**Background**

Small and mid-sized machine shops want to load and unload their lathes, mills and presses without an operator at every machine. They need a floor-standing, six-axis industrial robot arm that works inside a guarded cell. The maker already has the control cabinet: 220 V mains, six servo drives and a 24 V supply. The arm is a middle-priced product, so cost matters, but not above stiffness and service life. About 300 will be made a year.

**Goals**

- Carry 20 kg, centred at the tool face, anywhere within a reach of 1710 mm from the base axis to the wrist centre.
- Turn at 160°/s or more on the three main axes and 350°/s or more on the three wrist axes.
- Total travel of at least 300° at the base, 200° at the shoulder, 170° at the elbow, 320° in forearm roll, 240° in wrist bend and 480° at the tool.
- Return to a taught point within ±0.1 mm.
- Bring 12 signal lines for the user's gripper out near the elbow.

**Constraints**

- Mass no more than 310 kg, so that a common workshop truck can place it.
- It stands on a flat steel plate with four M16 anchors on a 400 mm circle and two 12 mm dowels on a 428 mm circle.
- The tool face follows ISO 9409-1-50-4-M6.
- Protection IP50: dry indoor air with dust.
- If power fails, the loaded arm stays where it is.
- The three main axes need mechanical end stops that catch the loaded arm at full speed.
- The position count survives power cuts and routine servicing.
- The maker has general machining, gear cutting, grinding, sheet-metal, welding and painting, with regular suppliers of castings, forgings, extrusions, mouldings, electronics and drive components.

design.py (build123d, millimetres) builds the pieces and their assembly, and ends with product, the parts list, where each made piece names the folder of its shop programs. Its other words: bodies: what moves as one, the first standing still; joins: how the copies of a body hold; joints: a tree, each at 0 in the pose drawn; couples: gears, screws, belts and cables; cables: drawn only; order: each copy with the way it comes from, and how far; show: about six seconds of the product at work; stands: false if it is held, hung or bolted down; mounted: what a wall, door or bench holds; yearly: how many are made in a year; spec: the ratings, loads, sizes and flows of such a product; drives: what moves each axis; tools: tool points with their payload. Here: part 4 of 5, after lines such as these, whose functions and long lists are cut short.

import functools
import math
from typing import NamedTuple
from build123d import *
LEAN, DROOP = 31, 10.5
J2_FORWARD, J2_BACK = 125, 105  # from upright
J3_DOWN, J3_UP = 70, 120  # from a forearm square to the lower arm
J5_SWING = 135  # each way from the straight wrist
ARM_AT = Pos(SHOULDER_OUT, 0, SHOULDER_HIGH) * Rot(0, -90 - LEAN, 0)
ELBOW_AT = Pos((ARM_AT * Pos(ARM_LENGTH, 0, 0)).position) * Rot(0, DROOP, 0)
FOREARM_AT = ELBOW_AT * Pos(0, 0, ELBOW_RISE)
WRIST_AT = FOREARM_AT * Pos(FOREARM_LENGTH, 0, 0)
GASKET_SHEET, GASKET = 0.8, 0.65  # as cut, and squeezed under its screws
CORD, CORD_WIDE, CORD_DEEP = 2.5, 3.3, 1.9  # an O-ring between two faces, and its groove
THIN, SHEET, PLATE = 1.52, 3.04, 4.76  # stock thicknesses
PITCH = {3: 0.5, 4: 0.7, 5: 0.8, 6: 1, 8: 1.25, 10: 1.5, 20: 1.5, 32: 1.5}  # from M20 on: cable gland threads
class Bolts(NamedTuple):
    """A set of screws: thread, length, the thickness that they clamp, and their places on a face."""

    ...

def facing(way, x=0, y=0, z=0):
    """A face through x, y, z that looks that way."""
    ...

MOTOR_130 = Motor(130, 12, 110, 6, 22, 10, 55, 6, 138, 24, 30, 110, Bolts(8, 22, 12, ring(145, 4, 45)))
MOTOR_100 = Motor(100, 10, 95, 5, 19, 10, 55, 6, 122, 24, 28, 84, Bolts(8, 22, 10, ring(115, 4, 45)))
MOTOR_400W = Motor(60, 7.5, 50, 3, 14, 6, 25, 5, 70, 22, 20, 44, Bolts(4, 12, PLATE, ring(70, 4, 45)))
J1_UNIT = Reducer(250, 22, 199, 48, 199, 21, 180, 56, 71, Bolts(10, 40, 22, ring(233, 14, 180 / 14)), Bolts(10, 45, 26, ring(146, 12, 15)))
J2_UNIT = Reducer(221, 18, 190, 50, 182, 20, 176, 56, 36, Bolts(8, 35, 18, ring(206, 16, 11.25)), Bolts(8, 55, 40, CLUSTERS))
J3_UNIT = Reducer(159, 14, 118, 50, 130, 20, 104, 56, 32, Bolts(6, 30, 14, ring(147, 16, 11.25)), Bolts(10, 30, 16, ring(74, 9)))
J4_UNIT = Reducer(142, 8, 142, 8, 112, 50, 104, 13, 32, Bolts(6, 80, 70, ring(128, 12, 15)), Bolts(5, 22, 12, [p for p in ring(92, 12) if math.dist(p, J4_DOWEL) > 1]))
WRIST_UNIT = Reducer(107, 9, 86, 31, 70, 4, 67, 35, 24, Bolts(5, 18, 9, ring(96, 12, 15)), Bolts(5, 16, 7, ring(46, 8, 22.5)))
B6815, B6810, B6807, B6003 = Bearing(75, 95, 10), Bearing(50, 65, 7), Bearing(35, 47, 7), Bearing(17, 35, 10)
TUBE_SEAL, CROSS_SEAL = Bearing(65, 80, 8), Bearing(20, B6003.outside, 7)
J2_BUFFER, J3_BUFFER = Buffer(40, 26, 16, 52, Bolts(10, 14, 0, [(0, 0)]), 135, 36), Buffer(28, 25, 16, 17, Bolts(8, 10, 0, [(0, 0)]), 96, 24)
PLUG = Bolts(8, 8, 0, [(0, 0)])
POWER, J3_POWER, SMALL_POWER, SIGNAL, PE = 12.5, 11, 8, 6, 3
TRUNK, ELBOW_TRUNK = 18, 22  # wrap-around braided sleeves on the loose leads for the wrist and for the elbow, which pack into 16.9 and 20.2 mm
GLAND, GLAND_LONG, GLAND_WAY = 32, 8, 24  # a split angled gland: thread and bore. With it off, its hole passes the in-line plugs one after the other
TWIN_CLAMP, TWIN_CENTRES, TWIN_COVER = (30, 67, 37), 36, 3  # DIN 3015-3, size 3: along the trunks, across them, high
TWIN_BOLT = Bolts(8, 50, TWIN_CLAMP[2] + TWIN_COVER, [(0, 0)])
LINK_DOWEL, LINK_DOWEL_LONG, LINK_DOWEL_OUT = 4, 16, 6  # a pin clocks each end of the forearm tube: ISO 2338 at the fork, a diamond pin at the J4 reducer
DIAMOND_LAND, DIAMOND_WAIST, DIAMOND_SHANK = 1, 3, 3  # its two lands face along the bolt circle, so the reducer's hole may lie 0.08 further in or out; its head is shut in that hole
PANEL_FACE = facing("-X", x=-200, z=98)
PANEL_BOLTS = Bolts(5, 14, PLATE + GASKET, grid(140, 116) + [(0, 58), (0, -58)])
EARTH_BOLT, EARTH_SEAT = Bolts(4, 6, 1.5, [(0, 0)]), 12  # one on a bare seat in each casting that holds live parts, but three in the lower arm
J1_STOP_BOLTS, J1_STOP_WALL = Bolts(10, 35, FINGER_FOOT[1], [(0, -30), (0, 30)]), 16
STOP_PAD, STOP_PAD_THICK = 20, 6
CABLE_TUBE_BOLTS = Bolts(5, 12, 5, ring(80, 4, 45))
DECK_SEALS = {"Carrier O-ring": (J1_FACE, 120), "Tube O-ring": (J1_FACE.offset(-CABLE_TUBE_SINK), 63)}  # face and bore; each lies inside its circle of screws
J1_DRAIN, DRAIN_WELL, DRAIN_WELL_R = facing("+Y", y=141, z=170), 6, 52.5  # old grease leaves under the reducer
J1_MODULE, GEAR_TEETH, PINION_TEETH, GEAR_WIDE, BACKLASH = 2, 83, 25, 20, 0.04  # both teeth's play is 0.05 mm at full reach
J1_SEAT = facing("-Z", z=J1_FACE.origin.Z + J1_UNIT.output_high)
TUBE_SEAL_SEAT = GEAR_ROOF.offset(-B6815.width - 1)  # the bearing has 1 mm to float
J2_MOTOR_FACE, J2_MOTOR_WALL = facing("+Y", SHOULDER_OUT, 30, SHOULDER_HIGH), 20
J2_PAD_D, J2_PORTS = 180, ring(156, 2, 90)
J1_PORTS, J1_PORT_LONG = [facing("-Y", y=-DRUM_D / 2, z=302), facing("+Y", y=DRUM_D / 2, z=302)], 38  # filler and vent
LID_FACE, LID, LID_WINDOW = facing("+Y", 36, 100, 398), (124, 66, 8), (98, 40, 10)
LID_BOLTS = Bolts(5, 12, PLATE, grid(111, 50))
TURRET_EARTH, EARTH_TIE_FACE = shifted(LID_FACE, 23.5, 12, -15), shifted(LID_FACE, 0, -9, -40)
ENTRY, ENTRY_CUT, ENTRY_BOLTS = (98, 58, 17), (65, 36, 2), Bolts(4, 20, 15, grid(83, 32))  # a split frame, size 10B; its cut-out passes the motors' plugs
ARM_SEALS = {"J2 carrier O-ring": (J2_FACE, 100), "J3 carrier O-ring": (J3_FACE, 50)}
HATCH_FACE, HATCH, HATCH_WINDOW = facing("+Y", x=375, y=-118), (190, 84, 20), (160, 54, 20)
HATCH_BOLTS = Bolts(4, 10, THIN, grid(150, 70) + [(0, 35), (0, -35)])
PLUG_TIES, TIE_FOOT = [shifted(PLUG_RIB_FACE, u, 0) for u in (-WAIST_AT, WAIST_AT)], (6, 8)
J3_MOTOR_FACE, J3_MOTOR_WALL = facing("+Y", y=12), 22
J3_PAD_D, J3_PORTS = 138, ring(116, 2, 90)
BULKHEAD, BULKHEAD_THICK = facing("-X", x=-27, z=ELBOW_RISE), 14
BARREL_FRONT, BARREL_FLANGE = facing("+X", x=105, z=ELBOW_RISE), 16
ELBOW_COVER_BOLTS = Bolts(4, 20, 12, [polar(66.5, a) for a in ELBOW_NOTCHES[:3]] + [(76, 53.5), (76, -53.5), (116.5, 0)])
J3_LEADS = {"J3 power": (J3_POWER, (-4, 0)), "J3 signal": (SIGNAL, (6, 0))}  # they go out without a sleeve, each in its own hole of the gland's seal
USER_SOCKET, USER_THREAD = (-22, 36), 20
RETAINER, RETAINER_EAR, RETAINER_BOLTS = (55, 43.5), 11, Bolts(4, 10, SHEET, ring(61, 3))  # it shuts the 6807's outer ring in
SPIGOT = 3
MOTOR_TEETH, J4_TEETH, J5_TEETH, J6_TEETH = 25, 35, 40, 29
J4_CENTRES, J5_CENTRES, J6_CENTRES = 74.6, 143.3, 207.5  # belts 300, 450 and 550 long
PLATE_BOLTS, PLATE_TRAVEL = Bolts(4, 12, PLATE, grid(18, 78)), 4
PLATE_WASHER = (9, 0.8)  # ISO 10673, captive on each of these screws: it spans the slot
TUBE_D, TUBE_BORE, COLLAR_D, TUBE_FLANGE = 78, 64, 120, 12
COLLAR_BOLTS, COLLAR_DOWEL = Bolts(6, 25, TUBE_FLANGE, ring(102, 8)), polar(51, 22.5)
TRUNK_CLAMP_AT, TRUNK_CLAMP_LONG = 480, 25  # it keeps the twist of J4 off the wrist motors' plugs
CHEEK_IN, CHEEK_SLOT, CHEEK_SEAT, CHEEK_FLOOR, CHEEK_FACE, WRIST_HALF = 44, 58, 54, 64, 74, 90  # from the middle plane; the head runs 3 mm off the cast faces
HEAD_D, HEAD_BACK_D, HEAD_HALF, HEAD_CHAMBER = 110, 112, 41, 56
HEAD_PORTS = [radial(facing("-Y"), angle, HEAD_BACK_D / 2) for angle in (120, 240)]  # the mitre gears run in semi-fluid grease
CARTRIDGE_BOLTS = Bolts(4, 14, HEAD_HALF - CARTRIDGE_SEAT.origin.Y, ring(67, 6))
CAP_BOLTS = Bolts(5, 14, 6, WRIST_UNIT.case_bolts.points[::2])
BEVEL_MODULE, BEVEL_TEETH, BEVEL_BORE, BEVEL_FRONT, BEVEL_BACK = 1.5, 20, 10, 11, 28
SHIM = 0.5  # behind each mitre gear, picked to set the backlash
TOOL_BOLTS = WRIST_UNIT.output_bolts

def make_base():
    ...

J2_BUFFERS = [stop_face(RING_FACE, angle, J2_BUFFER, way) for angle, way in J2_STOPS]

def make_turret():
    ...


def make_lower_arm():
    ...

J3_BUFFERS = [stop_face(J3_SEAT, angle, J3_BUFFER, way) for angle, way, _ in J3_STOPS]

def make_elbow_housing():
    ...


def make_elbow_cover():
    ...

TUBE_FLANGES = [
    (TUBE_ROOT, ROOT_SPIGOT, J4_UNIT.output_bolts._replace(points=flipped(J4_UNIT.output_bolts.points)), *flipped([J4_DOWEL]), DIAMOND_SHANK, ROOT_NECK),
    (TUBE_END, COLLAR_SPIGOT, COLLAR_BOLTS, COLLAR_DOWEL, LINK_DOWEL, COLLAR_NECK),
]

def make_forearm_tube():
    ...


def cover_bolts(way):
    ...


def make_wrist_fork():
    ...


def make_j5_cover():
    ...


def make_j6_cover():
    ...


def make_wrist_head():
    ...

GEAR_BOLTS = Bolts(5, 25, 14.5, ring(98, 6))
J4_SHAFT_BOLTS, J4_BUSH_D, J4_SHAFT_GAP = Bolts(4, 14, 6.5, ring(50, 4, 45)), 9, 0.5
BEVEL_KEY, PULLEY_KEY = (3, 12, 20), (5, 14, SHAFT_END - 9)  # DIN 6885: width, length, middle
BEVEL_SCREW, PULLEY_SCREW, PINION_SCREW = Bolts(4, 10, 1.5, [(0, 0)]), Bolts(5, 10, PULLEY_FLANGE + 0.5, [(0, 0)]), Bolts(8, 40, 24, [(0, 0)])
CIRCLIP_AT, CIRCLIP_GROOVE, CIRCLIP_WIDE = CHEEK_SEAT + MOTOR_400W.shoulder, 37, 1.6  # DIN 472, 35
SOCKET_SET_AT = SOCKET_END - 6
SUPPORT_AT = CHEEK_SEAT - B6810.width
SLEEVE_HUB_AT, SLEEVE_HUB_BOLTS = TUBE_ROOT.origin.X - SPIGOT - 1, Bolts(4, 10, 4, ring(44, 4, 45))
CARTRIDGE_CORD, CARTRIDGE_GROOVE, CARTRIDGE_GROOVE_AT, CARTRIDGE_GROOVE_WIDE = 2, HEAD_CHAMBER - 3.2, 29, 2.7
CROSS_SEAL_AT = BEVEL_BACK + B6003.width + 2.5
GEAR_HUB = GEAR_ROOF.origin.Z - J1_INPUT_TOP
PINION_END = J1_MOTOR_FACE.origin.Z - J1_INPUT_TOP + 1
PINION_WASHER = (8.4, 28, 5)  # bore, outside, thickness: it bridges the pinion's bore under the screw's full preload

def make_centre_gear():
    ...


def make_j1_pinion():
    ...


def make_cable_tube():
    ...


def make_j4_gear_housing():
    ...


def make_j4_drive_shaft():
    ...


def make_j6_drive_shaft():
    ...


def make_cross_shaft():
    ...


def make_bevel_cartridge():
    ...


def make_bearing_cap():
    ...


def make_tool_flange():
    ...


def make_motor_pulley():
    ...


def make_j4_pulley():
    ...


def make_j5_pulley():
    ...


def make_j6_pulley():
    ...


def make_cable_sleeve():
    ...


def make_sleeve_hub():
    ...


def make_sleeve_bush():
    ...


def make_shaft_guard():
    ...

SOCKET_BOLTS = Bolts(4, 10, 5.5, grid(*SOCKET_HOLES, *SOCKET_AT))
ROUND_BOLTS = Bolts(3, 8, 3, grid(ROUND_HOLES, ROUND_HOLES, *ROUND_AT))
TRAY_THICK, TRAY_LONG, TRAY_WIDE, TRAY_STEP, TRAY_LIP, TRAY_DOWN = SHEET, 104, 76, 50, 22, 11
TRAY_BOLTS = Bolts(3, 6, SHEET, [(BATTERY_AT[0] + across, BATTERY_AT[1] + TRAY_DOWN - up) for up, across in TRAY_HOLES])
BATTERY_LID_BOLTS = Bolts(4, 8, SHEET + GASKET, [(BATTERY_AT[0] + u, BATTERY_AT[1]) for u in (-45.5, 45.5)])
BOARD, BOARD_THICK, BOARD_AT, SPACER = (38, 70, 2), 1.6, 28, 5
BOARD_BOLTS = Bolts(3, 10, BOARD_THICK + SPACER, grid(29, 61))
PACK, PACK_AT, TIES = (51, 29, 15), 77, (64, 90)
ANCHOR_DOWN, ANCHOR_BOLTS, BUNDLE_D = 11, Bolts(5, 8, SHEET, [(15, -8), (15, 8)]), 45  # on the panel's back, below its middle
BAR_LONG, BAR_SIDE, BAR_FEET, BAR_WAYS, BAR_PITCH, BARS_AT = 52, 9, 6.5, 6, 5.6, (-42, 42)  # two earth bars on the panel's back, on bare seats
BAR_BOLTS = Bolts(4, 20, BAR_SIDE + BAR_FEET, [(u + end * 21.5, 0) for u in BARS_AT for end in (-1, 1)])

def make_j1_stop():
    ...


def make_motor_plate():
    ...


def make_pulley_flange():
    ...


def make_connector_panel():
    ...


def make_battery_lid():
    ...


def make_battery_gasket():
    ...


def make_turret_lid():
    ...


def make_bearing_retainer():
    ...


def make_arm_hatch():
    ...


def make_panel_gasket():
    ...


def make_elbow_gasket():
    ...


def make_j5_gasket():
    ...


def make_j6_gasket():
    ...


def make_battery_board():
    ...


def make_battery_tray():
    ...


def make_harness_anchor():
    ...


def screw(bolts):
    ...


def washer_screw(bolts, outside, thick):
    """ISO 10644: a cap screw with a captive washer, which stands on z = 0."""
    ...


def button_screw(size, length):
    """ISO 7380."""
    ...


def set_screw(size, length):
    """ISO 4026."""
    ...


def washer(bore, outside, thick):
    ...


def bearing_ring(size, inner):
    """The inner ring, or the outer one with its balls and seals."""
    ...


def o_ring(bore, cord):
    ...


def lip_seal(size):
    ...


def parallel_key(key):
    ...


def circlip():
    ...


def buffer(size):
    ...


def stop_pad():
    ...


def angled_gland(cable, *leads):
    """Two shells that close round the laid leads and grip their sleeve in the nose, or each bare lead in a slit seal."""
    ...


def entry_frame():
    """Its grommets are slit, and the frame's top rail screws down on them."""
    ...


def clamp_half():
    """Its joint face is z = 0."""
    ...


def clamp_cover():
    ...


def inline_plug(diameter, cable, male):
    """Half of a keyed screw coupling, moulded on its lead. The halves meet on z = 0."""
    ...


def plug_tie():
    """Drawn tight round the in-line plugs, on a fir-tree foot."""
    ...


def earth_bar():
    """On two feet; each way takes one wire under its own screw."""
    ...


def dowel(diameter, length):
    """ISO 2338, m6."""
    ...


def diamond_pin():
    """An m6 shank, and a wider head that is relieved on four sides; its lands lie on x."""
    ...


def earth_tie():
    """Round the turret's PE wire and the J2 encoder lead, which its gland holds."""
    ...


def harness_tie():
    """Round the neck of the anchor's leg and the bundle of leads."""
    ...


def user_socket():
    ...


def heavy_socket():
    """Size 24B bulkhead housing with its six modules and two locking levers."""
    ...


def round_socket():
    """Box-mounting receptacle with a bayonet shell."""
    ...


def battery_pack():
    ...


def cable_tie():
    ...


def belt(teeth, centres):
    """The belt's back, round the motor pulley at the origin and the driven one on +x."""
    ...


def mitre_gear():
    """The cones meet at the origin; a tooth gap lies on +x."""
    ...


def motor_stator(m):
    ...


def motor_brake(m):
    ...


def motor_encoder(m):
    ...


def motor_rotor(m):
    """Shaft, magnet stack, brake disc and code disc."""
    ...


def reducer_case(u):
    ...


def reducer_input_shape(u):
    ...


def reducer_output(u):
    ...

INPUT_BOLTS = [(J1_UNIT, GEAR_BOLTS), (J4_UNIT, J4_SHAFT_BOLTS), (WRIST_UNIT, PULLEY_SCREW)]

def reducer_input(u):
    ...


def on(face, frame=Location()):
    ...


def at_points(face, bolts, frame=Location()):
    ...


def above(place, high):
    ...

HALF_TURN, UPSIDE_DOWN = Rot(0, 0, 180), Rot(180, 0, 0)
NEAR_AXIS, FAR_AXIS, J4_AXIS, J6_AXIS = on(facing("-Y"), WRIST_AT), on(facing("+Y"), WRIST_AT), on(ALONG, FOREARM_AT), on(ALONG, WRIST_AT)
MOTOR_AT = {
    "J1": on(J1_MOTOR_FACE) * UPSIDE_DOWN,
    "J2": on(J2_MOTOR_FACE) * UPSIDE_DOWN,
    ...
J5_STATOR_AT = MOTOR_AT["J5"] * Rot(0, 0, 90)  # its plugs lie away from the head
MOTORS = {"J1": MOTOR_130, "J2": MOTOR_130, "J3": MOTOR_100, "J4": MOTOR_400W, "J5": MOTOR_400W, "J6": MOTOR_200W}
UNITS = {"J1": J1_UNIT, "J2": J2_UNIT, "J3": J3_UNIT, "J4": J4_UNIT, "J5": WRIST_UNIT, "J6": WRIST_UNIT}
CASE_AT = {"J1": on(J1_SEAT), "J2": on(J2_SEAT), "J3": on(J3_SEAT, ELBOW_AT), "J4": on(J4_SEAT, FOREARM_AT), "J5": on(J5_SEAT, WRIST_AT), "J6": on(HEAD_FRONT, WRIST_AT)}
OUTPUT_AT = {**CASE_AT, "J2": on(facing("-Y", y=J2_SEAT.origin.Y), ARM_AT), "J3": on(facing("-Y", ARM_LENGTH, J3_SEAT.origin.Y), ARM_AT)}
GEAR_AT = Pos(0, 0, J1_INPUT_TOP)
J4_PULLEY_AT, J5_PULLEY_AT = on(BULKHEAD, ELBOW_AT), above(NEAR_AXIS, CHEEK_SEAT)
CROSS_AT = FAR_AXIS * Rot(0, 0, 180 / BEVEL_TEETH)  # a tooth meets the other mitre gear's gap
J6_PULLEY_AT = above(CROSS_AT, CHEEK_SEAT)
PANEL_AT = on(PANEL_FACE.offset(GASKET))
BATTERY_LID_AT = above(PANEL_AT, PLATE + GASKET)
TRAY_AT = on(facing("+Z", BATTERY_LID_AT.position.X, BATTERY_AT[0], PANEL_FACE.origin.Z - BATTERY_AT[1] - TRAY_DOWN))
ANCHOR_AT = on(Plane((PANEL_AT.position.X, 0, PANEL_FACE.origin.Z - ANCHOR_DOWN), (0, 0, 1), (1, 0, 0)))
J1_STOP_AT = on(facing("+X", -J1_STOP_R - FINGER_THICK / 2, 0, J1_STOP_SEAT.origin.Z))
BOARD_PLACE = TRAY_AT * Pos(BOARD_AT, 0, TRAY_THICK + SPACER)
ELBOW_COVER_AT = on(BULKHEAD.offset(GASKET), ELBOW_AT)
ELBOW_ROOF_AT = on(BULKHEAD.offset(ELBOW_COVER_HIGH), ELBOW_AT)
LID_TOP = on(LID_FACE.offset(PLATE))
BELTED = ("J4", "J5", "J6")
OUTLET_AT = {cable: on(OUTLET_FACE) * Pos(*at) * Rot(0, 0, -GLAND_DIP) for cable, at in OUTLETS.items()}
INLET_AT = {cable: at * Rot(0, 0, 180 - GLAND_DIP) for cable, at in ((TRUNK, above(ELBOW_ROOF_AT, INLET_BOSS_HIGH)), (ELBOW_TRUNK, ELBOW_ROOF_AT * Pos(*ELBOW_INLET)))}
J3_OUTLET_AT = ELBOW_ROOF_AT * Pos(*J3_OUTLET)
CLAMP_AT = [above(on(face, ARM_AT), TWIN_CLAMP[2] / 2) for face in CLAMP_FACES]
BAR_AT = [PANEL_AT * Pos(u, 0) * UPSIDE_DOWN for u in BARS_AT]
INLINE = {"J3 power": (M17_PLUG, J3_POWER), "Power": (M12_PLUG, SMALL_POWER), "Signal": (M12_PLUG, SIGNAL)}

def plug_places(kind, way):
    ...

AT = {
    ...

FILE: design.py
    **{name: [on(end, FOREARM_AT) * Pos(*pin, LINK_DOWEL_OUT - LINK_DOWEL_LONG)] for name, (end, _, _, pin, *_) in zip(("Diamond pin", "Dowel"), TUBE_FLANGES)},
    "Battery lid screw": at_points(Plane.XY.offset(SHEET), BATTERY_LID_BOLTS, BATTERY_LID_AT),
    "Tray screw": at_points(Plane.XY.offset(SHEET), TRAY_BOLTS, BATTERY_LID_AT),
    "Board spacer": at_points(Plane.XY.offset(-SPACER), BOARD_BOLTS, BOARD_PLACE),
    "Board screw": at_points(Plane.XY.offset(BOARD_THICK), BOARD_BOLTS, BOARD_PLACE),
    "Battery pack": [TRAY_AT * Pos(PACK_AT, way * PACK[1] / 2, TRAY_THICK) for way in (1, -1)],
    "Cable tie": [TRAY_AT * Pos(x, 0, 0) for x in TIES],
    "Lid screw": at_points(LID_FACE.offset(PLATE), LID_BOLTS),
    "Hatch screw": at_points(HATCH_FACE.offset(THIN), HATCH_BOLTS, ARM_AT),
    "Entry frame screw": at_points(Plane.XY.offset(ENTRY_BOLTS.grip), ENTRY_BOLTS, LID_TOP),
    "Angled gland": [OUTLET_AT[TRUNK], INLET_AT[TRUNK]],
    "Large angled gland": [OUTLET_AT[ELBOW_TRUNK], INLET_AT[ELBOW_TRUNK]],
    "Clamp half": [at * Rot(0, turn, 0) for at in CLAMP_AT for turn in (180, 0)],
    "Clamp cover": [above(at, TWIN_CLAMP[2] / 2) for at in CLAMP_AT],
    "Clamp screw": [above(at, TWIN_CLAMP[2] / 2 + TWIN_COVER) for at in CLAMP_AT],
    **{f"{kind} {half}": plug_places(kind, way) for kind in INLINE for half, way in (("coupler", "-X"), ("plug", "+X"))},
    "Plug tie": [on(face, ARM_AT) for face in PLUG_TIES],
    "Earth bar": BAR_AT,
    "Earth bar screw": at_points(facing("-Z", z=-BAR_BOLTS.grip), BAR_BOLTS, PANEL_AT),

    "Retainer screw": at_points(BULKHEAD.offset(SHEET), RETAINER_BOLTS, ELBOW_AT),
    "Sleeve hub screw": at_points(Plane.XY.offset(SLEEVE_HUB_AT + SLEEVE_HUB_BOLTS.grip), SLEEVE_HUB_BOLTS, J4_AXIS),
    "Buffer": [on(face) for face in J2_BUFFERS],
    "J3 buffer": [on(face, ELBOW_AT) for face in J3_BUFFERS],
    "Grease plug": [on(face) for face in J1_PORTS] + [on(J2_MOTOR_FACE) * Pos(*p) for p in J2_PORTS] + [on(J3_MOTOR_FACE, ELBOW_AT) * Pos(*p) for p in J3_PORTS] + [on(J1_DRAIN)] + [on(face.offset(-0.5), WRIST_AT) for face in HEAD_PORTS],
    "Motor O-ring": [above(MOTOR_AT[j], 2.35) for j in ("J1", "J2")],
}


def in_groove(face, bore, frame=Location()):
    return on(face.offset(CORD / 2 - CORD_DEEP), frame) * o_ring(bore, CORD)


def placed(places, part):
    return [at * part for at in places]


if __name__ == "__main__":
    assembly = Compound(children=[
        Location() * make_base(),  # Base-1
        on(PANEL_FACE) * make_panel_gasket(),  # Panel gasket-1
        PANEL_AT * make_connector_panel(),  # Connector panel-1
        *placed(AT["Panel screw"], screw(PANEL_BOLTS)),  # Panel screw
        *placed(AT["Connector"], heavy_socket()),  # Connector
        *placed(AT["Connector screw"], screw(SOCKET_BOLTS)),  # Connector screw
        *placed(AT["Signal connector"], round_socket()),  # Signal connector
        *placed(AT["Signal connector screw"], screw(ROUND_BOLTS)),  # Signal connector screw
        *placed(AT["Earth lug"], washer(4.3, 8, EARTH_BOLT.grip)),  # Earth lug
        *placed(AT["Earth screw"], screw(EARTH_BOLT)),  # Earth screw
        *placed(AT["Earth bar"], earth_bar()),  # Earth bar
        *placed(AT["Earth bar screw"], screw(BAR_BOLTS)),  # Earth bar screw
        above(PANEL_AT, PLATE) * make_battery_gasket(),  # Battery gasket-1
        BATTERY_LID_AT * make_battery_lid(),  # Battery lid-1
        *placed(AT["Battery lid screw"], screw(BATTERY_LID_BOLTS)),  # Battery lid screw
        ANCHOR_AT * make_harness_anchor(),  # Harness anchor-1
        *placed(AT["Anchor screw"], screw(ANCHOR_BOLTS)),  # Anchor screw
        ANCHOR_AT * harness_tie(),  # Harness tie-1
        in_groove(*DECK_SEALS["Carrier O-ring"]),  # Carrier O-ring-1
        in_groove(*DECK_SEALS["Tube O-ring"]),  # Tube O-ring-1
        TRAY_AT * make_battery_tray(),  # Battery tray-1
        *placed(AT["Tray screw"], screw(TRAY_BOLTS)),  # Tray screw
        BOARD_PLACE * make_battery_board(),  # Battery board-1
        *placed(AT["Board spacer"], washer(3.2, 6, SPACER)),  # Board spacer
        *placed(AT["Board screw"], screw(BOARD_BOLTS)),  # Board screw
        *placed(AT["Battery pack"], battery_pack()),  # Battery pack
        *placed(AT["Cable tie"], cable_tie()),  # Cable tie
        Location() * make_cable_tube(),  # Cable tube-1
        *placed(AT["Cable tube screw"], screw(CABLE_TUBE_BOLTS)),  # Cable tube screw
        J1_STOP_AT * make_j1_stop(),  # J1 stop-1
        *placed(AT["J1 stop pad"], stop_pad()),  # J1 stop pad
        *placed(AT["J1 stop screw"], screw(J1_STOP_BOLTS)),  # J1 stop screw
        Location() * make_turret(),  # Turret-1
        MOTOR_AT["J1"] * motor_stator(MOTORS["J1"]),  # J1 motor stator-1
        MOTOR_AT["J1"] * motor_rotor(MOTORS["J1"]),  # J1 motor rotor-1
        MOTOR_AT["J1"] * motor_brake(MOTORS["J1"]),  # J1 motor brake-1
        MOTOR_AT["J1"] * motor_encoder(MOTORS["J1"]),  # J1 motor encoder-1
        CASE_AT["J1"] * reducer_case(UNITS["J1"]),  # J1 reducer case-1
        OUTPUT_AT["J1"] * reducer_output(UNITS["J1"]),  # J1 reducer output-1
        CASE_AT["J1"] * reducer_input(UNITS["J1"]),  # J1 reducer input-1
        *placed(AT["J1 carrier screw"], screw(J1_UNIT.output_bolts)),  # J1 carrier screw
        *placed(AT["J1 case screw"], screw(J1_UNIT.case_bolts)),  # J1 case screw
        *placed(AT["J1 motor screw"], screw(MOTOR_130.bolts)),  # J1 motor screw
        GEAR_AT * make_centre_gear(),  # Centre gear-1
        *placed(AT["Centre gear screw"], screw(GEAR_BOLTS)),  # Centre gear screw
        above(GEAR_AT, GEAR_HUB) * bearing_ring(B6815, True),  # Bearing 6815 inner-1
        above(GEAR_AT, GEAR_HUB) * bearing_ring(B6815, False),  # Bearing 6815 outer-1
        Pos(TUBE_SEAL_SEAT.origin) * lip_seal(TUBE_SEAL),  # Tube seal-1
        MOTOR_AT["J1"] * make_j1_pinion(),  # J1 pinion-1
        above(MOTOR_AT["J1"], PINION_END) * washer(*PINION_WASHER),  # Pinion washer-1
        above(MOTOR_AT["J1"], PINION_END + PINION_WASHER[2]) * screw(PINION_SCREW),  # Pinion screw-1
        on(EARTH_TIE_FACE) * earth_tie(),  # Earth tie-1
        on(LID_FACE) * make_turret_lid(),  # Turret lid-1
        *placed(AT["Lid screw"], screw(LID_BOLTS)),  # Lid screw
        LID_TOP * entry_frame(),  # Entry frame-1
        *placed(AT["Entry frame screw"], screw(ENTRY_BOLTS)),  # Entry frame screw
        MOTOR_AT["J2"] * motor_stator(MOTORS["J2"]),  # J2 motor stator-1
        MOTOR_AT["J2"] * motor_rotor(MOTORS["J2"]),  # J2 motor rotor-1
        MOTOR_AT["J2"] * motor_brake(MOTORS["J2"]),  # J2 motor brake-1
        MOTOR_AT["J2"] * motor_encoder(MOTORS["J2"]),  # J2 motor encoder-1
        CASE_AT["J2"] * reducer_case(UNITS["J2"]),  # J2 reducer case-1
        OUTPUT_AT["J2"] * reducer_output(UNITS["J2"]),  # J2 reducer output-1
        CASE_AT["J2"] * reducer_input(UNITS["J2"]),  # J2 reducer input-1
        *placed(AT["J2 case screw"], screw(J2_UNIT.case_bolts)),  # J2 case screw
        *placed(AT["J2 carrier screw"], screw(J2_UNIT.output_bolts)),  # J2 carrier screw
        *placed(AT["J2 motor screw"], screw(MOTOR_130.bolts)),  # J2 motor screw
        above(CASE_AT["J1"], -5) * o_ring(J1_UNIT.pilot - 5, 3),  # J1 case O-ring-1
        above(CASE_AT["J2"], -5) * o_ring(J2_UNIT.pilot - 5, 3),  # Case O-ring-1
        *placed(AT["Draw screw"], screw(PINION_SCREW)),  # Draw screw
        *placed(AT["Motor O-ring"], o_ring(MOTOR_130.pilot - 3, 2)),  # Motor O-ring
        ARM_AT * make_lower_arm(),  # Lower arm-1
        in_groove(*ARM_SEALS["J2 carrier O-ring"], ARM_AT),  # J2 carrier O-ring-1
        in_groove(*ARM_SEALS["J3 carrier O-ring"], ARM_AT),  # J3 carrier O-ring-1
        on(HATCH_FACE, ARM_AT) * make_arm_hatch(),  # Arm hatch-1
        *placed(AT["Hatch screw"], button_screw(HATCH_BOLTS.size, HATCH_BOLTS.length)),  # Hatch screw
        *placed(AT["Clamp half"], clamp_half()),  # Clamp half
        *placed(AT["Clamp cover"], clamp_cover()),  # Clamp cover
        *placed(AT["Clamp screw"], screw(TWIN_BOLT)),  # Clamp screw
        *placed(AT["J3 power coupler"], inline_plug(*INLINE["J3 power"], False)),  # J3 power coupler
        *placed(AT["J3 power plug"], inline_plug(*INLINE["J3 power"], True)),  # J3 power plug
        *placed(AT["Power coupler"], inline_plug(*INLINE["Power"], False)),  # Power coupler
        *placed(AT["Power plug"], inline_plug(*INLINE["Power"], True)),  # Power plug
        *placed(AT["Signal coupler"], inline_plug(*INLINE["Signal"], False)),  # Signal coupler
        *placed(AT["Signal plug"], inline_plug(*INLINE["Signal"], True)),  # Signal plug
        *placed(AT["Plug tie"], plug_tie()),  # Plug tie
        ELBOW_AT * make_elbow_housing(),  # Elbow housing-1
        MOTOR_AT["J3"] * motor_stator(MOTORS["J3"]),  # J3 motor stator-1
        MOTOR_AT["J3"] * motor_rotor(MOTORS["J3"]),  # J3 motor rotor-1
        MOTOR_AT["J3"] * motor_brake(MOTORS["J3"]),  # J3 motor brake-1
        MOTOR_AT["J3"] * motor_encoder(MOTORS["J3"]),  # J3 motor encoder-1
        CASE_AT["J3"] * reducer_case(UNITS["J3"]),  # J3 reducer case-1
        OUTPUT_AT["J3"] * reducer_output(UNITS["J3"]),  # J3 reducer output-1
        CASE_AT["J3"] * reducer_input(UNITS["J3"]),  # J3 reducer input-1
        *placed(AT["J3 case screw"], screw(J3_UNIT.case_bolts)),  # J3 case screw
        *placed(AT["J3 carrier screw"], screw(J3_UNIT.output_bolts)),  # J3 carrier screw
        *placed(AT["J3 motor screw"], screw(MOTOR_100.bolts)),  # J3 motor screw
        above(CASE_AT["J3"], -5) * o_ring(J3_UNIT.pilot - 5, 3),  # J3 case O-ring-1
        above(MOTOR_AT["J3"], 2.35) * o_ring(MOTOR_100.pilot - 3, 2),  # J3 motor O-ring-1
        *placed(AT["Buffer"], buffer(J2_BUFFER)),  # Buffer
        *placed(AT["J3 buffer"], buffer(J3_BUFFER)),  # J3 buffer
        *placed(AT["Grease plug"], set_screw(PLUG.size, PLUG.length)),  # Grease plug
        on(BARREL_FRONT, ELBOW_AT) * make_j4_gear_housing(),  # J4 gear housing-1
        MOTOR_AT["J4"] * motor_stator(MOTORS["J4"]),  # J4 motor stator-1
        MOTOR_AT["J4"] * motor_rotor(MOTORS["J4"]),  # J4 motor rotor-1
        MOTOR_AT["J4"] * motor_brake(MOTORS["J4"]),  # J4 motor brake-1
        MOTOR_AT["J4"] * motor_encoder(MOTORS["J4"]),  # J4 motor encoder-1
        CASE_AT["J4"] * reducer_case(UNITS["J4"]),  # J4 reducer case-1
        OUTPUT_AT["J4"] * reducer_output(UNITS["J4"]),  # J4 reducer output-1
        CASE_AT["J4"] * reducer_input(UNITS["J4"]),  # J4 reducer input-1
        *placed(AT["J4 case screw"], screw(J4_UNIT.case_bolts)),  # J4 case screw
        J4_AXIS * make_j4_drive_shaft(),  # J4 drive shaft-1
        *placed(AT["J4 shaft screw"], screw(J4_SHAFT_BOLTS)),  # J4 shaft screw
        *placed(AT["J4 drive bush"], washer(J4_SHAFT_BOLTS.size + 0.3, J4_BUSH_D, J4_SHAFT_BOLTS.grip)),  # J4 drive bush
        J4_AXIS * make_shaft_guard(),  # Shaft guard-1
        above(J4_PULLEY_AT, -B6807.width) * bearing_ring(B6807, True),  # Bearing 6807 inner-1
        above(J4_PULLEY_AT, -B6807.width) * bearing_ring(B6807, False),  # Bearing 6807 outer-1
        J4_PULLEY_AT * make_bearing_retainer(),  # Bearing retainer-1
        *placed(AT["Retainer screw"], screw(RETAINER_BOLTS)),  # Retainer screw
        J4_PULLEY_AT * make_j4_pulley(),  # J4 pulley-1
        *placed(AT["J4 pulley screw"], set_screw(4, 6)),  # J4 pulley screw
        MOTOR_AT["J4"] * belt(J4_TEETH, J4_CENTRES),  # J4 belt-1
        J4_AXIS * make_cable_sleeve(),  # Cable sleeve-1
        J4_AXIS * make_sleeve_hub(),  # Sleeve hub-1
        *placed(AT["Sleeve hub screw"], screw(SLEEVE_HUB_BOLTS)),  # Sleeve hub screw
        J4_AXIS * make_sleeve_bush(),  # Sleeve bush-1
        J4_PULLEY_AT * make_elbow_gasket(),  # Elbow gasket-1
        ELBOW_COVER_AT * make_elbow_cover(),  # Elbow cover-1
        *placed(AT["Elbow cover screw"], screw(ELBOW_COVER_BOLTS)),  # Elbow cover screw
        ELBOW_ROOF_AT * Pos(*USER_SOCKET) * user_socket(),  # User socket-1
        *placed(AT["Angled gland"], angled_gland(TRUNK)),  # Angled gland
        *placed(AT["Large angled gland"], angled_gland(ELBOW_TRUNK)),  # Large angled gland
        J3_OUTLET_AT * angled_gland(TRUNK, *J3_LEADS.values()),  # Two-lead gland-1
        FOREARM_AT * make_forearm_tube(),  # Forearm tube-1
        *placed(AT["Forearm screw"], screw(J4_UNIT.output_bolts)),  # Forearm screw
        *placed(AT["Diamond pin"], diamond_pin()),  # Diamond pin
        *placed(AT["Dowel"], dowel(LINK_DOWEL, LINK_DOWEL_LONG)),  # Dowel
        above(J4_AXIS, TRUNK_CLAMP_AT) * washer(TRUNK, TUBE_BORE + 6, TRUNK_CLAMP_LONG),  # Trunk clamp-1
        WRIST_AT * make_wrist_fork(),  # Wrist fork-1
        *placed(AT["Collar screw"], screw(COLLAR_BOLTS)),  # Collar screw
        J5_STATOR_AT * motor_stator(MOTORS["J5"]),  # J5 motor stator-1
        MOTOR_AT["J5"] * motor_rotor(MOTORS["J5"]),  # J5 motor rotor-1
        MOTOR_AT["J5"] * motor_brake(MOTORS["J5"]),  # J5 motor brake-1
        MOTOR_AT["J5"] * motor_encoder(MOTORS["J5"]),  # J5 motor encoder-1
        CASE_AT["J5"] * reducer_case(UNITS["J5"]),  # J5 reducer case-1
        OUTPUT_AT["J5"] * reducer_output(UNITS["J5"]),  # J5 reducer output-1
        CASE_AT["J5"] * reducer_input(UNITS["J5"]),  # J5 reducer input-1
        *placed(AT["J5 case screw"], screw(WRIST_UNIT.case_bolts)),  # J5 case screw
        *placed(AT["J5 output screw"], screw(WRIST_UNIT.output_bolts)),  # J5 output screw
        J5_PULLEY_AT * make_j5_pulley(),  # J5 pulley-1
        MOTOR_AT["J5"] * belt(J5_TEETH, J5_CENTRES),  # J5 belt-1
        *placed(AT["Motor plate"], make_motor_plate()),  # Motor plate
        *placed(AT["Small motor screw"], button_screw(MOTOR_400W.bolts.size, MOTOR_400W.bolts.length)),  # Small motor screw
        *placed(AT["Motor plate screw"], washer_screw(PLATE_BOLTS, *PLATE_WASHER)),  # Motor plate screw
        *placed(AT["Motor pulley"], make_motor_pulley()),  # Motor pulley
        *placed(AT["Pulley flange"], make_pulley_flange()),  # Pulley flange
        *placed(AT["Pulley screw"], button_screw(PULLEY_SCREW.size, PULLEY_SCREW.length)),  # Pulley screw
        WRIST_AT * make_wrist_head(),  # Wrist head-1
        FAR_AXIS * make_bevel_cartridge(),  # Bevel cartridge-1
        *placed(AT["Cartridge screw"], screw(CARTRIDGE_BOLTS)),  # Cartridge screw
        above(FAR_AXIS, CARTRIDGE_GROOVE_AT + CARTRIDGE_GROOVE_WIDE / 2) * o_ring(CARTRIDGE_GROOVE - 0.8, CARTRIDGE_CORD),  # Cartridge O-ring-1
        above(FAR_AXIS, CROSS_SEAL_AT) * lip_seal(CROSS_SEAL),  # Cross shaft seal-1
        above(FAR_AXIS, SUPPORT_AT) * bearing_ring(B6810, True),  # Bearing 6810 inner-1
        above(FAR_AXIS, SUPPORT_AT) * bearing_ring(B6810, False),  # Bearing 6810 outer-1
        FAR_AXIS * make_bearing_cap(),  # Bearing cap-1
        *placed(AT["Cap screw"], screw(CAP_BOLTS)),  # Cap screw
        CROSS_AT * make_cross_shaft(),  # Cross shaft-1
        *placed(AT["Pulley key"], parallel_key(PULLEY_KEY)),  # Pulley key
        *placed(AT["Bearing 6003 inner"], bearing_ring(B6003, True)),  # Bearing 6003 inner
        *placed(AT["Bearing 6003 outer"], bearing_ring(B6003, False)),  # Bearing 6003 outer
        above(FAR_AXIS, CIRCLIP_AT) * circlip(),  # Circlip-1
        *placed(AT["Mitre gear"], mitre_gear()),  # Mitre gear
        *placed(AT["Mitre key"], parallel_key(BEVEL_KEY)),  # Mitre key
        *placed(AT["Mitre shim"], washer(BEVEL_BORE, 16, SHIM)),  # Mitre shim
        *placed(AT["Mitre washer"], washer(4.3, 12, 1)),  # Mitre washer
        *placed(AT["Mitre screw"], button_screw(BEVEL_SCREW.size, BEVEL_SCREW.length)),  # Mitre screw
        J6_AXIS * make_j6_drive_shaft(),  # J6 drive shaft-1
        on(facing("-X", -MOTOR_400W.shaft / 2 - 5, 0, SOCKET_SET_AT), J6_AXIS) * set_screw(4, 5),  # J6 shaft screw-1
        MOTOR_AT["J6"] * motor_stator(MOTORS["J6"]),  # J6 motor stator-1
        MOTOR_AT["J6"] * motor_rotor(MOTORS["J6"]),  # J6 motor rotor-1
        MOTOR_AT["J6"] * motor_brake(MOTORS["J6"]),  # J6 motor brake-1
        MOTOR_AT["J6"] * motor_encoder(MOTORS["J6"]),  # J6 motor encoder-1
        CASE_AT["J6"] * reducer_case(UNITS["J6"]),  # J6 reducer case-1
        OUTPUT_AT["J6"] * reducer_output(UNITS["J6"]),  # J6 reducer output-1
        CASE_AT["J6"] * reducer_input(UNITS["J6"]),  # J6 reducer input-1
        *placed(AT["J6 case screw"], screw(WRIST_UNIT.case_bolts)),  # J6 case screw
        J6_PULLEY_AT * make_j6_pulley(),  # J6 pulley-1
        MOTOR_AT["J6"] * HALF_TURN * belt(J6_TEETH, J6_CENTRES),  # J6 belt-1
        J6_AXIS * make_tool_flange(),  # Tool flange-1
        *placed(AT["Tool flange screw"], screw(TOOL_BOLTS)),  # Tool flange screw
        above(NEAR_AXIS, CHEEK_FACE) * make_j5_gasket(),  # J5 gasket-1
        above(NEAR_AXIS, CHEEK_FACE + GASKET) * make_j5_cover(),  # J5 cover-1
        *placed(AT["J5 cover screw"], screw(cover_bolts("-Y"))),  # J5 cover screw
        above(FAR_AXIS, CHEEK_FACE) * make_j6_gasket(),  # J6 gasket-1
        above(FAR_AXIS, CHEEK_FACE + GASKET) * make_j6_cover(),  # J6 cover-1
        *placed(AT["J6 cover screw"], screw(cover_bolts("+Y"))),  # J6 cover screw
    ])


# ---------------------------------------------------------------- the product
IVORY, GREY, BLACK = "#e4e3d0 paint", "#4b4c50 paint", "#28282b paint"
# The foundry stress relieves the iron (ductile: grade 500-7) and treats the A356 to T6
IRON, DUCTILE, CAST_ALU, BAR_ALU, STEEL, CASE_STEEL, SHEET_STEEL = "cast iron", "ductile iron", "aluminium A356", "aluminium 6061-T6", "steel C45", "case-hardening steel 16MnCr5", "mild steel S235"
GEAR_STEEL, TOUGH_STEEL = "alloy steel 42CrMo4", "structural steel S355"  # the gears are cut from hardened and tempered bar, so no quench spoils their teeth
ACETAL = "acetal (POM)"
MADE = {
    "Base": (IRON, GREY), "Turret": (DUCTILE, IVORY), "Lower arm": (DUCTILE, IVORY),
    **dict.fromkeys(["Elbow housing", "Elbow cover", "Forearm tube", "Wrist fork", "J5 cover", "J6 cover", "Wrist head"], (CAST_ALU, IVORY)),
    "J4 gear housing": (BAR_ALU, IVORY),
    **dict.fromkeys(["Centre gear", "J1 pinion"], (GEAR_STEEL, "steel")),
    **dict.fromkeys(["Cable tube", "J4 drive shaft", "J6 drive shaft", "Cross shaft", "Bevel cartridge", "Tool flange"], (STEEL, "blackened steel")),
    **dict.fromkeys(["Bearing cap", "Motor pulley", "J4 pulley", "J5 pulley", "J6 pulley", "Sleeve hub"], (BAR_ALU, "aluminium")),
    **dict.fromkeys(["Motor plate", "Battery tray", "Harness anchor", "Bearing retainer"], (SHEET_STEEL, "zinc steel")),
    "Connector panel": (SHEET_STEEL, GREY), "Battery lid": (SHEET_STEEL, GREY), "Turret lid": (SHEET_STEEL, IVORY),
    "Arm hatch": ("aluminium 5052-H32", IVORY), **dict.fromkeys(["Pulley flange", "Cable sleeve"], ("stainless steel 304", "stainless steel")),
    **dict.fromkeys(["Panel gasket", "Battery gasket", "Elbow gasket", "J5 gasket", "J6 gasket"], ("rubber NBR", "#b9c4ae rubber")),
    "Battery board": ("FR4", "green"),
    "J1 stop": (TOUGH_STEEL, "zinc steel"), "Shaft guard": (BAR_ALU, "aluminium"), "Sleeve bush": (ACETAL, "white plastic"),
}
pieces = {name: {"folder": name.lower().replace(" ", "_"), "material": material, "finish": finish} for name, (material, finish) in MADE.items()}


def buy(name, item, finish=None, grams=None, **more):
    pieces[name] = {"bought": item, **({"finish": finish} if finish else {}), **({"grams": grams} if grams else {}), **more}


def threads(bolts, z, way, deep=None, male=False):
    """Threads of a bought part, from the face at z."""
    return [{"male": male, "d": bolts.size, "pitch": PITCH[bolts.size], "from": [*p, z], "to": [*p, z + way * (deep or bolts.depth)]} for p in bolts.points]


# Cap screws are class 12.9. All but those of the earth lugs and bars go in with medium threadlocker, the plugs with thread sealant.
# Flange sealant closes the wrist head at the J5 output and at the J6 case.
for name, bolts in {
    "Panel screw": PANEL_BOLTS, "Connector screw": SOCKET_BOLTS, "Earth screw": EARTH_BOLT, "Tray screw": TRAY_BOLTS, "Board screw": BOARD_BOLTS, "Cable tube screw": CABLE_TUBE_BOLTS, "Anchor screw": ANCHOR_BOLTS, "Battery lid screw": BATTERY_LID_BOLTS,
    "Centre gear screw": GEAR_BOLTS, "Pinion screw": PINION_SCREW, "Lid screw": LID_BOLTS, "Clamp screw": TWIN_BOLT, "J4 shaft screw": J4_SHAFT_BOLTS, "Elbow cover screw": ELBOW_COVER_BOLTS,
    "Forearm screw": J4_UNIT.output_bolts, "Collar screw": COLLAR_BOLTS, "J5 output screw": WRIST_UNIT.output_bolts, "Cartridge screw": CARTRIDGE_BOLTS, "Cap screw": CAP_BOLTS,
    "Signal connector screw": ROUND_BOLTS, "J1 stop screw": J1_STOP_BOLTS, "Draw screw": PINION_SCREW, "Tool flange screw": TOOL_BOLTS, "J5 cover screw": cover_bolts("-Y"), "J6 cover screw": cover_bolts("+Y"),
    "Entry frame screw": ENTRY_BOLTS, "Earth bar screw": BAR_BOLTS, "Retainer screw": RETAINER_BOLTS, "Sleeve hub screw": SLEEVE_HUB_BOLTS,
    **{f"{j} case screw": u.case_bolts for j, u in UNITS.items()},
    **{f"{j} carrier screw": UNITS[j].output_bolts for j in ("J1", "J2", "J3")},
    **{f"{j} motor screw": MOTORS[j].bolts for j in ("J1", "J2", "J3")},
}.items():
    buy(name, f"ISO4762 M{bolts.size}x{bolts.length}", "zinc steel")
buy("Motor plate screw", "socket cap screw M{} x {} with captive washer {} x {}, 300 HV, ISO 10644".format(*PLATE_BOLTS[:2], *PLATE_WASHER), "zinc steel", 2.4, material="bolt steel 23MnB4",
    threads=threads(PLATE_BOLTS._replace(points=[(0, 0)]), 0, -1, PLATE_BOLTS.length - PLATE_WASHER[1], True))
for name, bolts in {"Hatch screw": HATCH_BOLTS, "Small motor screw": MOTOR_400W.bolts, "Pulley screw": PULLEY_SCREW, "Mitre screw": BEVEL_SCREW}.items():
    buy(name, f"ISO7380 M{bolts.size}x{bolts.length}")
for name, size in {"Grease plug": "M8x8", "J4 pulley screw": "M4x6", "J6 shaft screw": "M4x5"}.items():
    buy(name, f"ISO4026 {size}", "blackened steel")
for name, size in {"J1 case O-ring": "194x3", "Case O-ring": "177x3", "Motor O-ring": "107x2", "J3 case O-ring": "125x3", "J3 motor O-ring": "92x2", "Cartridge O-ring": "52x2", **{name: f"{bore}x{CORD}" for name, (_, bore) in (DECK_SEALS | ARM_SEALS).items()}}.items():
    buy(name, f"ORING {size}", material="rubber NBR")
for number, kind, size, grams in ((6815, "2RS", B6815, 150), (6810, "2RS", B6810, 52), (6807, "2RS C3", B6807, 27)):
    for ring_name, share in (("inner", 0.35), ("outer", 0.65)):
        buy(f"Bearing {number} {ring_name}", f"ball bearing {number}-{kind}, {size.bore} x {size.outside} x {size.width}", "steel", round(grams * share), material="bearing steel 100Cr6")
for ring_name in ("inner", "outer"):
    buy(f"Bearing 6003 {ring_name}", "BEARING 6003")

# Motor: name, grams of stator, rotor, brake and encoder. Reducer: name, grams of case, output and input.
MOTOR_DATA = {
    "J1": (BIG_MOTOR := ("AC servo motor 220 V 3 kW 9.55 N m 4500 rpm, frame 130, shaft seal, brake 20 N m", 7600, 2600, 1700, 400)), "J2": BIG_MOTOR,
    "J3": ("AC servo motor 220 V 1.5 kW 4.77 N m 5000 rpm, frame 100, shaft seal, brake 8 N m", 3700, 1200, 950, 250),
    "J4": (SMALL_MOTOR := ("AC servo motor 220 V 400 W 1.27 N m 6000 rpm, frame 60 with its flange tapped M4, brake 1.5 N m", 950, 300, 380, 70)), "J5": SMALL_MOTOR,
    "J6": ("AC servo motor 220 V 200 W 0.64 N m 6000 rpm, frame 60 with its flange tapped M4, brake 1.5 N m", 620, 230, 380, 70),
}
UNIT_DATA = {
    "J1": ("hollow cycloidal reducer of the RV-120C class, 36.75:1, 1176 N m, tilting moment 3920 N m", 7600, 10200, 1700),
    "J2": ("cycloidal reducer of the RV-125N class, 121:1, 1225 N m", 4500, 9400, 400),
    "J3": ("cycloidal reducer of the RV-42N class, 121:1, 412 N m", 2700, 3600, 300),
    "J4": ("hollow strain wave reducer size 32, 50:1, 99 N m", 1300, 1450, 400),
    "J5": (WRIST_DATA := ("strain wave reducer size 25 with input shaft, 50:1, 51 N m", 750, 560, 190)), "J6": WRIST_DATA,
}
MOTOR_PARTS, UNIT_PARTS = ("stator", "rotor", "brake", "encoder"), ("case", "output", "input")
for j, m in MOTORS.items():
    (item, *grams), u = MOTOR_DATA[j], UNITS[j]
    tapped_holes = {"stator": threads(m.bolts, 0, -1, m.flange) if j in BELTED else [], "rotor": threads(PULLEY_SCREW if j in BELTED else PINION_SCREW, m.tip, -1)}
    for part, mass in zip(MOTOR_PARTS, grams):
        buy(f"{j} motor {part}", f"{item} at 24 V, absolute encoder, for {j}", "steel" if part == "rotor" else BLACK, mass, threads=tapped_holes.get(part, []))
    item, *grams = UNIT_DATA[j]
    tapped_holes = {"output": threads(u.output_bolts, u.output_high, -1) + threads(SLEEVE_HUB_BOLTS, u.output_high - SPIGOT - 1, -1) * (u is J4_UNIT), "input": [t for unit, bolts in INPUT_BOLTS if unit is u for t in threads(bolts, reducer_input_shape(u).start, 1)]}
    for part, mass in zip(UNIT_PARTS, grams):
        buy(f"{j} reducer {part}", f"{item}, for {j}", IVORY if part == "case" and j in ("J3", "J6") else "steel", mass, material="alloy steel 42CrMo4", threads=tapped_holes.get(part, []))
# The J5 and J6 belts come off under their covers. For the J4 belt, the wrist's leads are unplugged behind the arm's hatch and drawn out of the elbow's cover;
# the wrist and its motors stay as they are.
for j, length in (("J4", 300), ("J5", 450), ("J6", 550)):
    buy(f"{j} belt", f"toothed belt HTD {length}-5M-9", "black rubber", round(length * 0.035), material="rubber CR")
for name, grips in (("Large angled gland", f"for {ELBOW_TRUNK} mm sleeve"), ("Angled gland", f"for {TRUNK} mm sleeve"), ("Two-lead gland", f"with a slit two-hole seal for {J3_POWER} and {SIGNAL} mm")):
    buy(name, f"split 90 degree swept swivel fitting M{GLAND} x 1.5 {grips}", "black plastic", 55, material="PA6", threads=threads(Bolts(GLAND, GLAND_LONG, 0, [(0, 0)]), 0, -1, GLAND_LONG, True))
buy("Entry frame", f"split cable entry frame, size 10B, with slit grommets: 2 x {POWER} mm, 2 x {SIGNAL} mm, 2 blind", "black plastic", 95, material="PA6")
buy("Clamp half", f"half of a twin clamp DIN 3015-3, size 3, ribbed, for {TRUNK} and {ELBOW_TRUNK} mm", "black plastic", 16, material="PA6")
buy("Clamp cover", "cover plate DIN 3015-3, size 3", "blackened steel", 44, material=SHEET_STEEL)
for kind, item, grams in (("J3 power", "M17, 6 poles and PE, 630 V 14 A", 60), ("Power", "M12, 5 poles and PE, 630 V 8 A", 30), ("Signal", "M12, 12 poles, 30 V 1.5 A", 22)):
    for half in ("coupler", "plug"):
        buy(f"{kind} {half}", f"keyed in-line connector {item}, screened, IP67 when joined", "black plastic", grams)
buy("Plug tie", "cable tie 4.8 x 300 with a fir-tree foot for a 6 mm hole", "white plastic", 2, material="PA6", flexible=True)
buy("Earth bar", f"brass earth terminal bar on two feet, {BAR_WAYS} ways of 0.75 to 6 mm2", "brass", 36, material="brass")
buy("Trunk clamp", f"split rubber cable seal 70 x {TRUNK} x 25, for a 64 mm bore", "black rubber", 90, material="rubber EPDM")
buy("User socket", f"12-pole panel socket M{USER_THREAD} with cap, 30 V 1.5 A", "black plastic", 25, threads=threads(Bolts(USER_THREAD, 8, 0, [(0, 0)]), 0, -1, 8, True))
buy("Connector", "heavy-duty connector 24B with PE, 400 V, six modules: 3 of 3 x 40 A for 1.5 to 10 mm2, 3 of 8 x 16 A for 0.5 to 4 mm2", "#55565a paint", 480)
buy("Signal connector", "circular connector MIL-DTL-26482 24-61, 61 contacts of 7.5 A, screened", "#55565a paint", 70)
buy("Earth lug", "ring terminal M4, 2.5 mm2, with toothed washer", "tin", 0.5, material="copper")
buy("Battery pack", "primary lithium pack 2 x ER14505, 3.6 V 5.2 Ah, fused, with lead and plug", "#1c6fb0 plastic", 40)
for name in ("Cable tie", "Harness tie"):
    buy(name, "cable tie 4.8 x 200", "white plastic", 1, material="PA6", flexible=True)
buy("Earth tie", "cable tie 2.5 x 100", "white plastic", 0.3, material="PA6", flexible=True)

buy("Board spacer", "nylon spacer 3.2 x 6 x 5", "white plastic", 0.1, material="PA6")
buy("J4 drive bush", "rubber bush with steel sleeve 4.3 x 9 x 6.5", "black rubber", 1, material="rubber NBR")
buy("Dowel", f"ISO2338 {LINK_DOWEL}x{LINK_DOWEL_LONG}")
buy("Diamond pin", f"diamond locating pin {LINK_DOWEL} x {LINK_DOWEL_LONG}, hardened and ground, shank {DIAMOND_SHANK} m6, head {LINK_DOWEL_OUT} long", "steel", 0.9, material="bearing steel 100Cr6")
for name, size in (("Buffer", J2_BUFFER), ("J3 buffer", J3_BUFFER)):
    buy(name, f"one-time crash buffer {size.diameter} x {size.high} with M{size.stud.size} stud, {size.kilonewtons} kN over {size.stroke} mm", "blackened steel", round(size.diameter**2 * size.high / 500), threads=threads(size.stud, 0, -1, size.stud.length, True))
buy("J1 stop pad", f"polyurethane rubber pad {STOP_PAD} x {STOP_PAD} x {STOP_PAD_THICK}, 95 Shore A", "#3a3a38 rubber", 3, material="TPU")
for name, size, grams in (("Tube seal", TUBE_SEAL, 25), ("Cross shaft seal", CROSS_SEAL, 8)):
    buy(name, f"radial shaft seal {size.bore} x {size.outside} x {size.width}", "black rubber", grams, material="rubber NBR")
buy("Pinion washer", "hardened washer {} x {} x {}, 45 HRC".format(*PINION_WASHER), "blackened steel", 22, material=STEEL)
buy("Mitre washer", "hardened washer ISO 7093-1 M4, 300 HV", "zinc steel", 0.8, material=STEEL)
buy("Mitre shim", "shim ring DIN 988 10 x 16 x 0.5", "steel", 0.5, material=SHEET_STEEL)
buy("Mitre gear", "mitre gear, module 1.5, 20 teeth, hardened and lapped", "steel", 42, material=CASE_STEEL)
buy("Mitre key", "parallel key DIN 6885 A 3 x 3 x 12", "steel", 0.8, material=STEEL)
buy("Pulley key", "parallel key DIN 6885 A 5 x 5 x 14", "steel", 2.5, material=STEEL)
buy("Circlip", "circlip DIN 472 35 x 1.5", "blackened steel", 3.5, material="spring steel", flexible=True)


def copies(*names):
    """Every copy of these pieces; (name, 1, 2) picks some."""
    found = []
    for name in names:
        name, *numbers = (name,) if isinstance(name, str) else name
        found += [f"{name}-{k}" for k in numbers or range(1, len(AT.get(name, [0])) + 1)]
    return found


def motor_body(j):
    return [f"{j} motor {part}" for part in MOTOR_PARTS if part != "rotor"]


def pulley_set(k):
    return [{4: "J6 pulley", 5: "J5 pulley"}.get(k, ("Motor pulley", k)), ("Pulley flange", k), ("Pulley screw", k)]


def mitre_set(k):
    return [(name, k) for name in ("Mitre gear", "Mitre shim", "Mitre key", "Mitre washer", "Mitre screw")]


def four(name, k):
    return (name, *range(4 * k - 3, 4 * k + 1))


def earth_set(*k):
    return [("Earth lug", *k), ("Earth screw", *k)]


def plate_set(k):
    return [("Motor plate", k), four("Small motor screw", k), four("Motor plate screw", k)]


bodies = {
    "base": copies("Base"),
    "turret": copies("Turret", "J1 reducer case", "J1 case screw", *motor_body("J1"), "J1 motor screw", "Bearing 6815 outer", "Tube seal", "Turret lid", "Lid screw", *earth_set(3), "Earth tie", "J2 reducer case", "J2 case screw", *motor_body("J2"), "J2 motor screw",
                     "J1 case O-ring", "Case O-ring", "Motor O-ring", "Buffer", ("Grease plug", 1, 2, 3, 4), ("Angled gland", 1), ("Large angled gland", 1), "Entry frame", "Entry frame screw"),
    "J1 gear": copies("J1 reducer input", "Centre gear", "Centre gear screw", "Bearing 6815 inner"),
    "J1 rotor": copies("J1 motor rotor", "J1 pinion", "Pinion washer", "Pinion screw"),
    "J2 rotor": copies("J2 motor rotor", "J2 reducer input", ("Draw screw", 1)),
    "lower arm": copies("Lower arm", "J2 reducer output", "J2 carrier screw", "J3 reducer output", "J3 carrier screw", "Arm hatch", "Hatch screw", "Clamp half", "Clamp cover", "Clamp screw",
                        *ARM_SEALS, *[f"{kind} {half}" for kind in INLINE for half in ("coupler", "plug")], "Plug tie", *earth_set(6, 7, 8)),
    "elbow": copies("Elbow housing", "J3 reducer case", "J3 case screw", *motor_body("J3"), "J3 motor screw", "J3 case O-ring", "J3 motor O-ring", "J3 buffer", ("Grease plug", 5, 6), "J4 gear housing", "Shaft guard", "J4 reducer case", "J4 case screw",
                    "Bearing 6807 outer", *motor_body("J4"), *plate_set(1), "J4 belt", "Elbow gasket", "Elbow cover", "Elbow cover screw", "User socket", *earth_set(4), ("Angled gland", 2), "Two-lead gland", ("Large angled gland", 2),
                    "Bearing retainer", "Retainer screw", "Sleeve bush"),
    "J3 rotor": copies("J3 motor rotor", "J3 reducer input", ("Draw screw", 2)),
    "J4 shaft": copies("J4 reducer input", "J4 drive shaft", "J4 shaft screw", "J4 drive bush", "Bearing 6807 inner", "J4 pulley", "J4 pulley screw"),
    "J4 rotor": copies("J4 motor rotor", *pulley_set(1)),
    "forearm": copies("Forearm tube", "J4 reducer output", "Cable sleeve", "Sleeve hub", "Sleeve hub screw", "Trunk clamp", "Forearm screw", "Diamond pin", "Dowel", "Wrist fork", "Collar screw", "J5 reducer case", "J5 case screw", "Bearing cap", "Cap screw", "Bearing 6810 outer", *motor_body("J5"), *motor_body("J6"),
                      *plate_set(2), *plate_set(3), "J5 belt", "J6 belt", "J5 gasket", "J6 gasket", "J5 cover", "J6 cover", "J5 cover screw", "J6 cover screw", *earth_set(5)),
    "J5 input": copies("J5 reducer input", *pulley_set(5)),
    "J5 rotor": copies("J5 motor rotor", *pulley_set(2)),
    "J6 rotor": copies("J6 motor rotor", *pulley_set(3)),
    "head": copies("Wrist head", "J5 reducer output", "J5 output screw", "Bevel cartridge", "Cartridge screw", "Bearing 6810 inner", "Bearing 6003 outer", "Circlip", "J6 reducer case", "J6 case screw",
                   "Cartridge O-ring", "Cross shaft seal", ("Grease plug", 8, 9)),
    "cross shaft": copies("Cross shaft", "Pulley key", ("Bearing 6003 inner", 1, 2), *mitre_set(1), *pulley_set(4)),
    "J6 shaft": copies("J6 drive shaft", "J6 shaft screw", "J6 reducer input", ("Bearing 6003 inner", 3), *mitre_set(2)),
    "flange": copies("Tool flange", "J6 reducer output", "Tool flange screw"),
}


def spot(frame, *point):
    return [round(v, 3) for v in (frame * Pos(*point)).position]


def way_of(frame, *direction):
    return [round(v, 6) for v in (frame * Pos(*direction)).position - frame.position]


def hinge(name, parent, child, frame, limits=None):
    return {"name": name, "type": "hinge", "on": parent, "moves": child, "at": spot(frame, 0, 0, 0), "axis": way_of(frame, 0, 0, 1), **({"range": limits} if limits else {})}


J3_POSE = -LEAN - DROOP
# The ranges are the controller's. J1 to J3 have buffers beyond them; J4 to J6 have none.
joints = [
    hinge("J1", "base", "turret", Pos(0, 0, J1_SEAT.origin.Z), [-170, 170]),
    hinge("J2", "turret", "lower arm", CASE_AT["J2"], [-J2_FORWARD - LEAN, J2_BACK - LEAN]),
    hinge("J3", "lower arm", "elbow", CASE_AT["J3"], [-J3_DOWN - J3_POSE, J3_UP - J3_POSE]),
    hinge("J4", "elbow", "forearm", CASE_AT["J4"], [-180, 180]),
    hinge("J5", "forearm", "head", NEAR_AXIS, [-J5_SWING, J5_SWING]),
    hinge("J6", "head", "flange", CASE_AT["J6"], [-270, 270]),
    hinge("J1 gear", "turret", "J1 gear", GEAR_AT),
    hinge("J4 shaft", "elbow", "J4 shaft", J4_PULLEY_AT),
    hinge("J5 input", "forearm", "J5 input", J5_PULLEY_AT),
    hinge("J6 shaft", "head", "J6 shaft", above(J6_AXIS, BEVEL_BACK)),
    hinge("cross shaft", "head", "cross shaft", above(FAR_AXIS, HEAD_HALF)),
    *[hinge(f"{j} rotor", parent, f"{j} rotor", MOTOR_AT[j]) for j, parent in zip(MOTORS, ("turret", "turret", "elbow", "elbow", "forearm", "forearm"))],
]


def geared(j, follows, ratio):
    return {"follows": follows, "drive": j, "ratio": ratio, "between": copies(f"{j} reducer input", f"{j} reducer output"), "unit": True}


couples = [
    geared("J1", "J1 gear", 36.75), geared("J2", "J2 rotor", 121), geared("J3", "J3 rotor", -121), geared("J4", "J4 shaft", 50), geared("J5", "J5 input", -50), geared("J6", "J6 shaft", -50),
    {"follows": "J1 rotor", "drive": "J1 gear", "ratio": GEAR_TEETH / PINION_TEETH, "between": copies("J1 pinion", "Centre gear")},
    {"follows": "J4 rotor", "drive": "J4 shaft", "between": copies(("Motor pulley", 1), "J4 pulley"), "belt": "J4 belt-1"},
    {"follows": "J5 rotor", "drive": "J5 input", "between": copies(("Motor pulley", 2), "J5 pulley"), "belt": "J5 belt-1"},
    {"follows": "cross shaft", "drive": "J6 shaft", "ratio": -1, "between": copies("Mitre gear")},
    # The J6 motor also has to follow J5, by 1.16 degrees for each degree, which the controller adds
    {"follows": "J6 rotor", "drive": "cross shaft", "between": copies(("Motor pulley", 3), "J6 pulley"), "belt": "J6 belt-1"},
]

# Ratios in all: 122, 121, 121, 70, 80 and 58. Torque at the joint: the motor's times the ratio at 85% (cycloidal), 70% (belt and strain wave)
# or 65% (J6, with its mitre pair), or the reducer's rating where that is less.
drives = [{"joint": j, "by": copies(f"{j} motor stator", f"{j} motor rotor"), "rated": rated, "peak": peak, "speed": speed, "brake": True, **({"with": "J5"} if j == "J6" else {})}
          for j, rated, peak, speed in (("J1", 980, 2900, 195), ("J2", 980, 2900, 190), ("J3", 412, 1029, 180), ("J4", 62, 185, 400), ("J5", 51, 127, 400), ("J6", 24, 72, 600))]
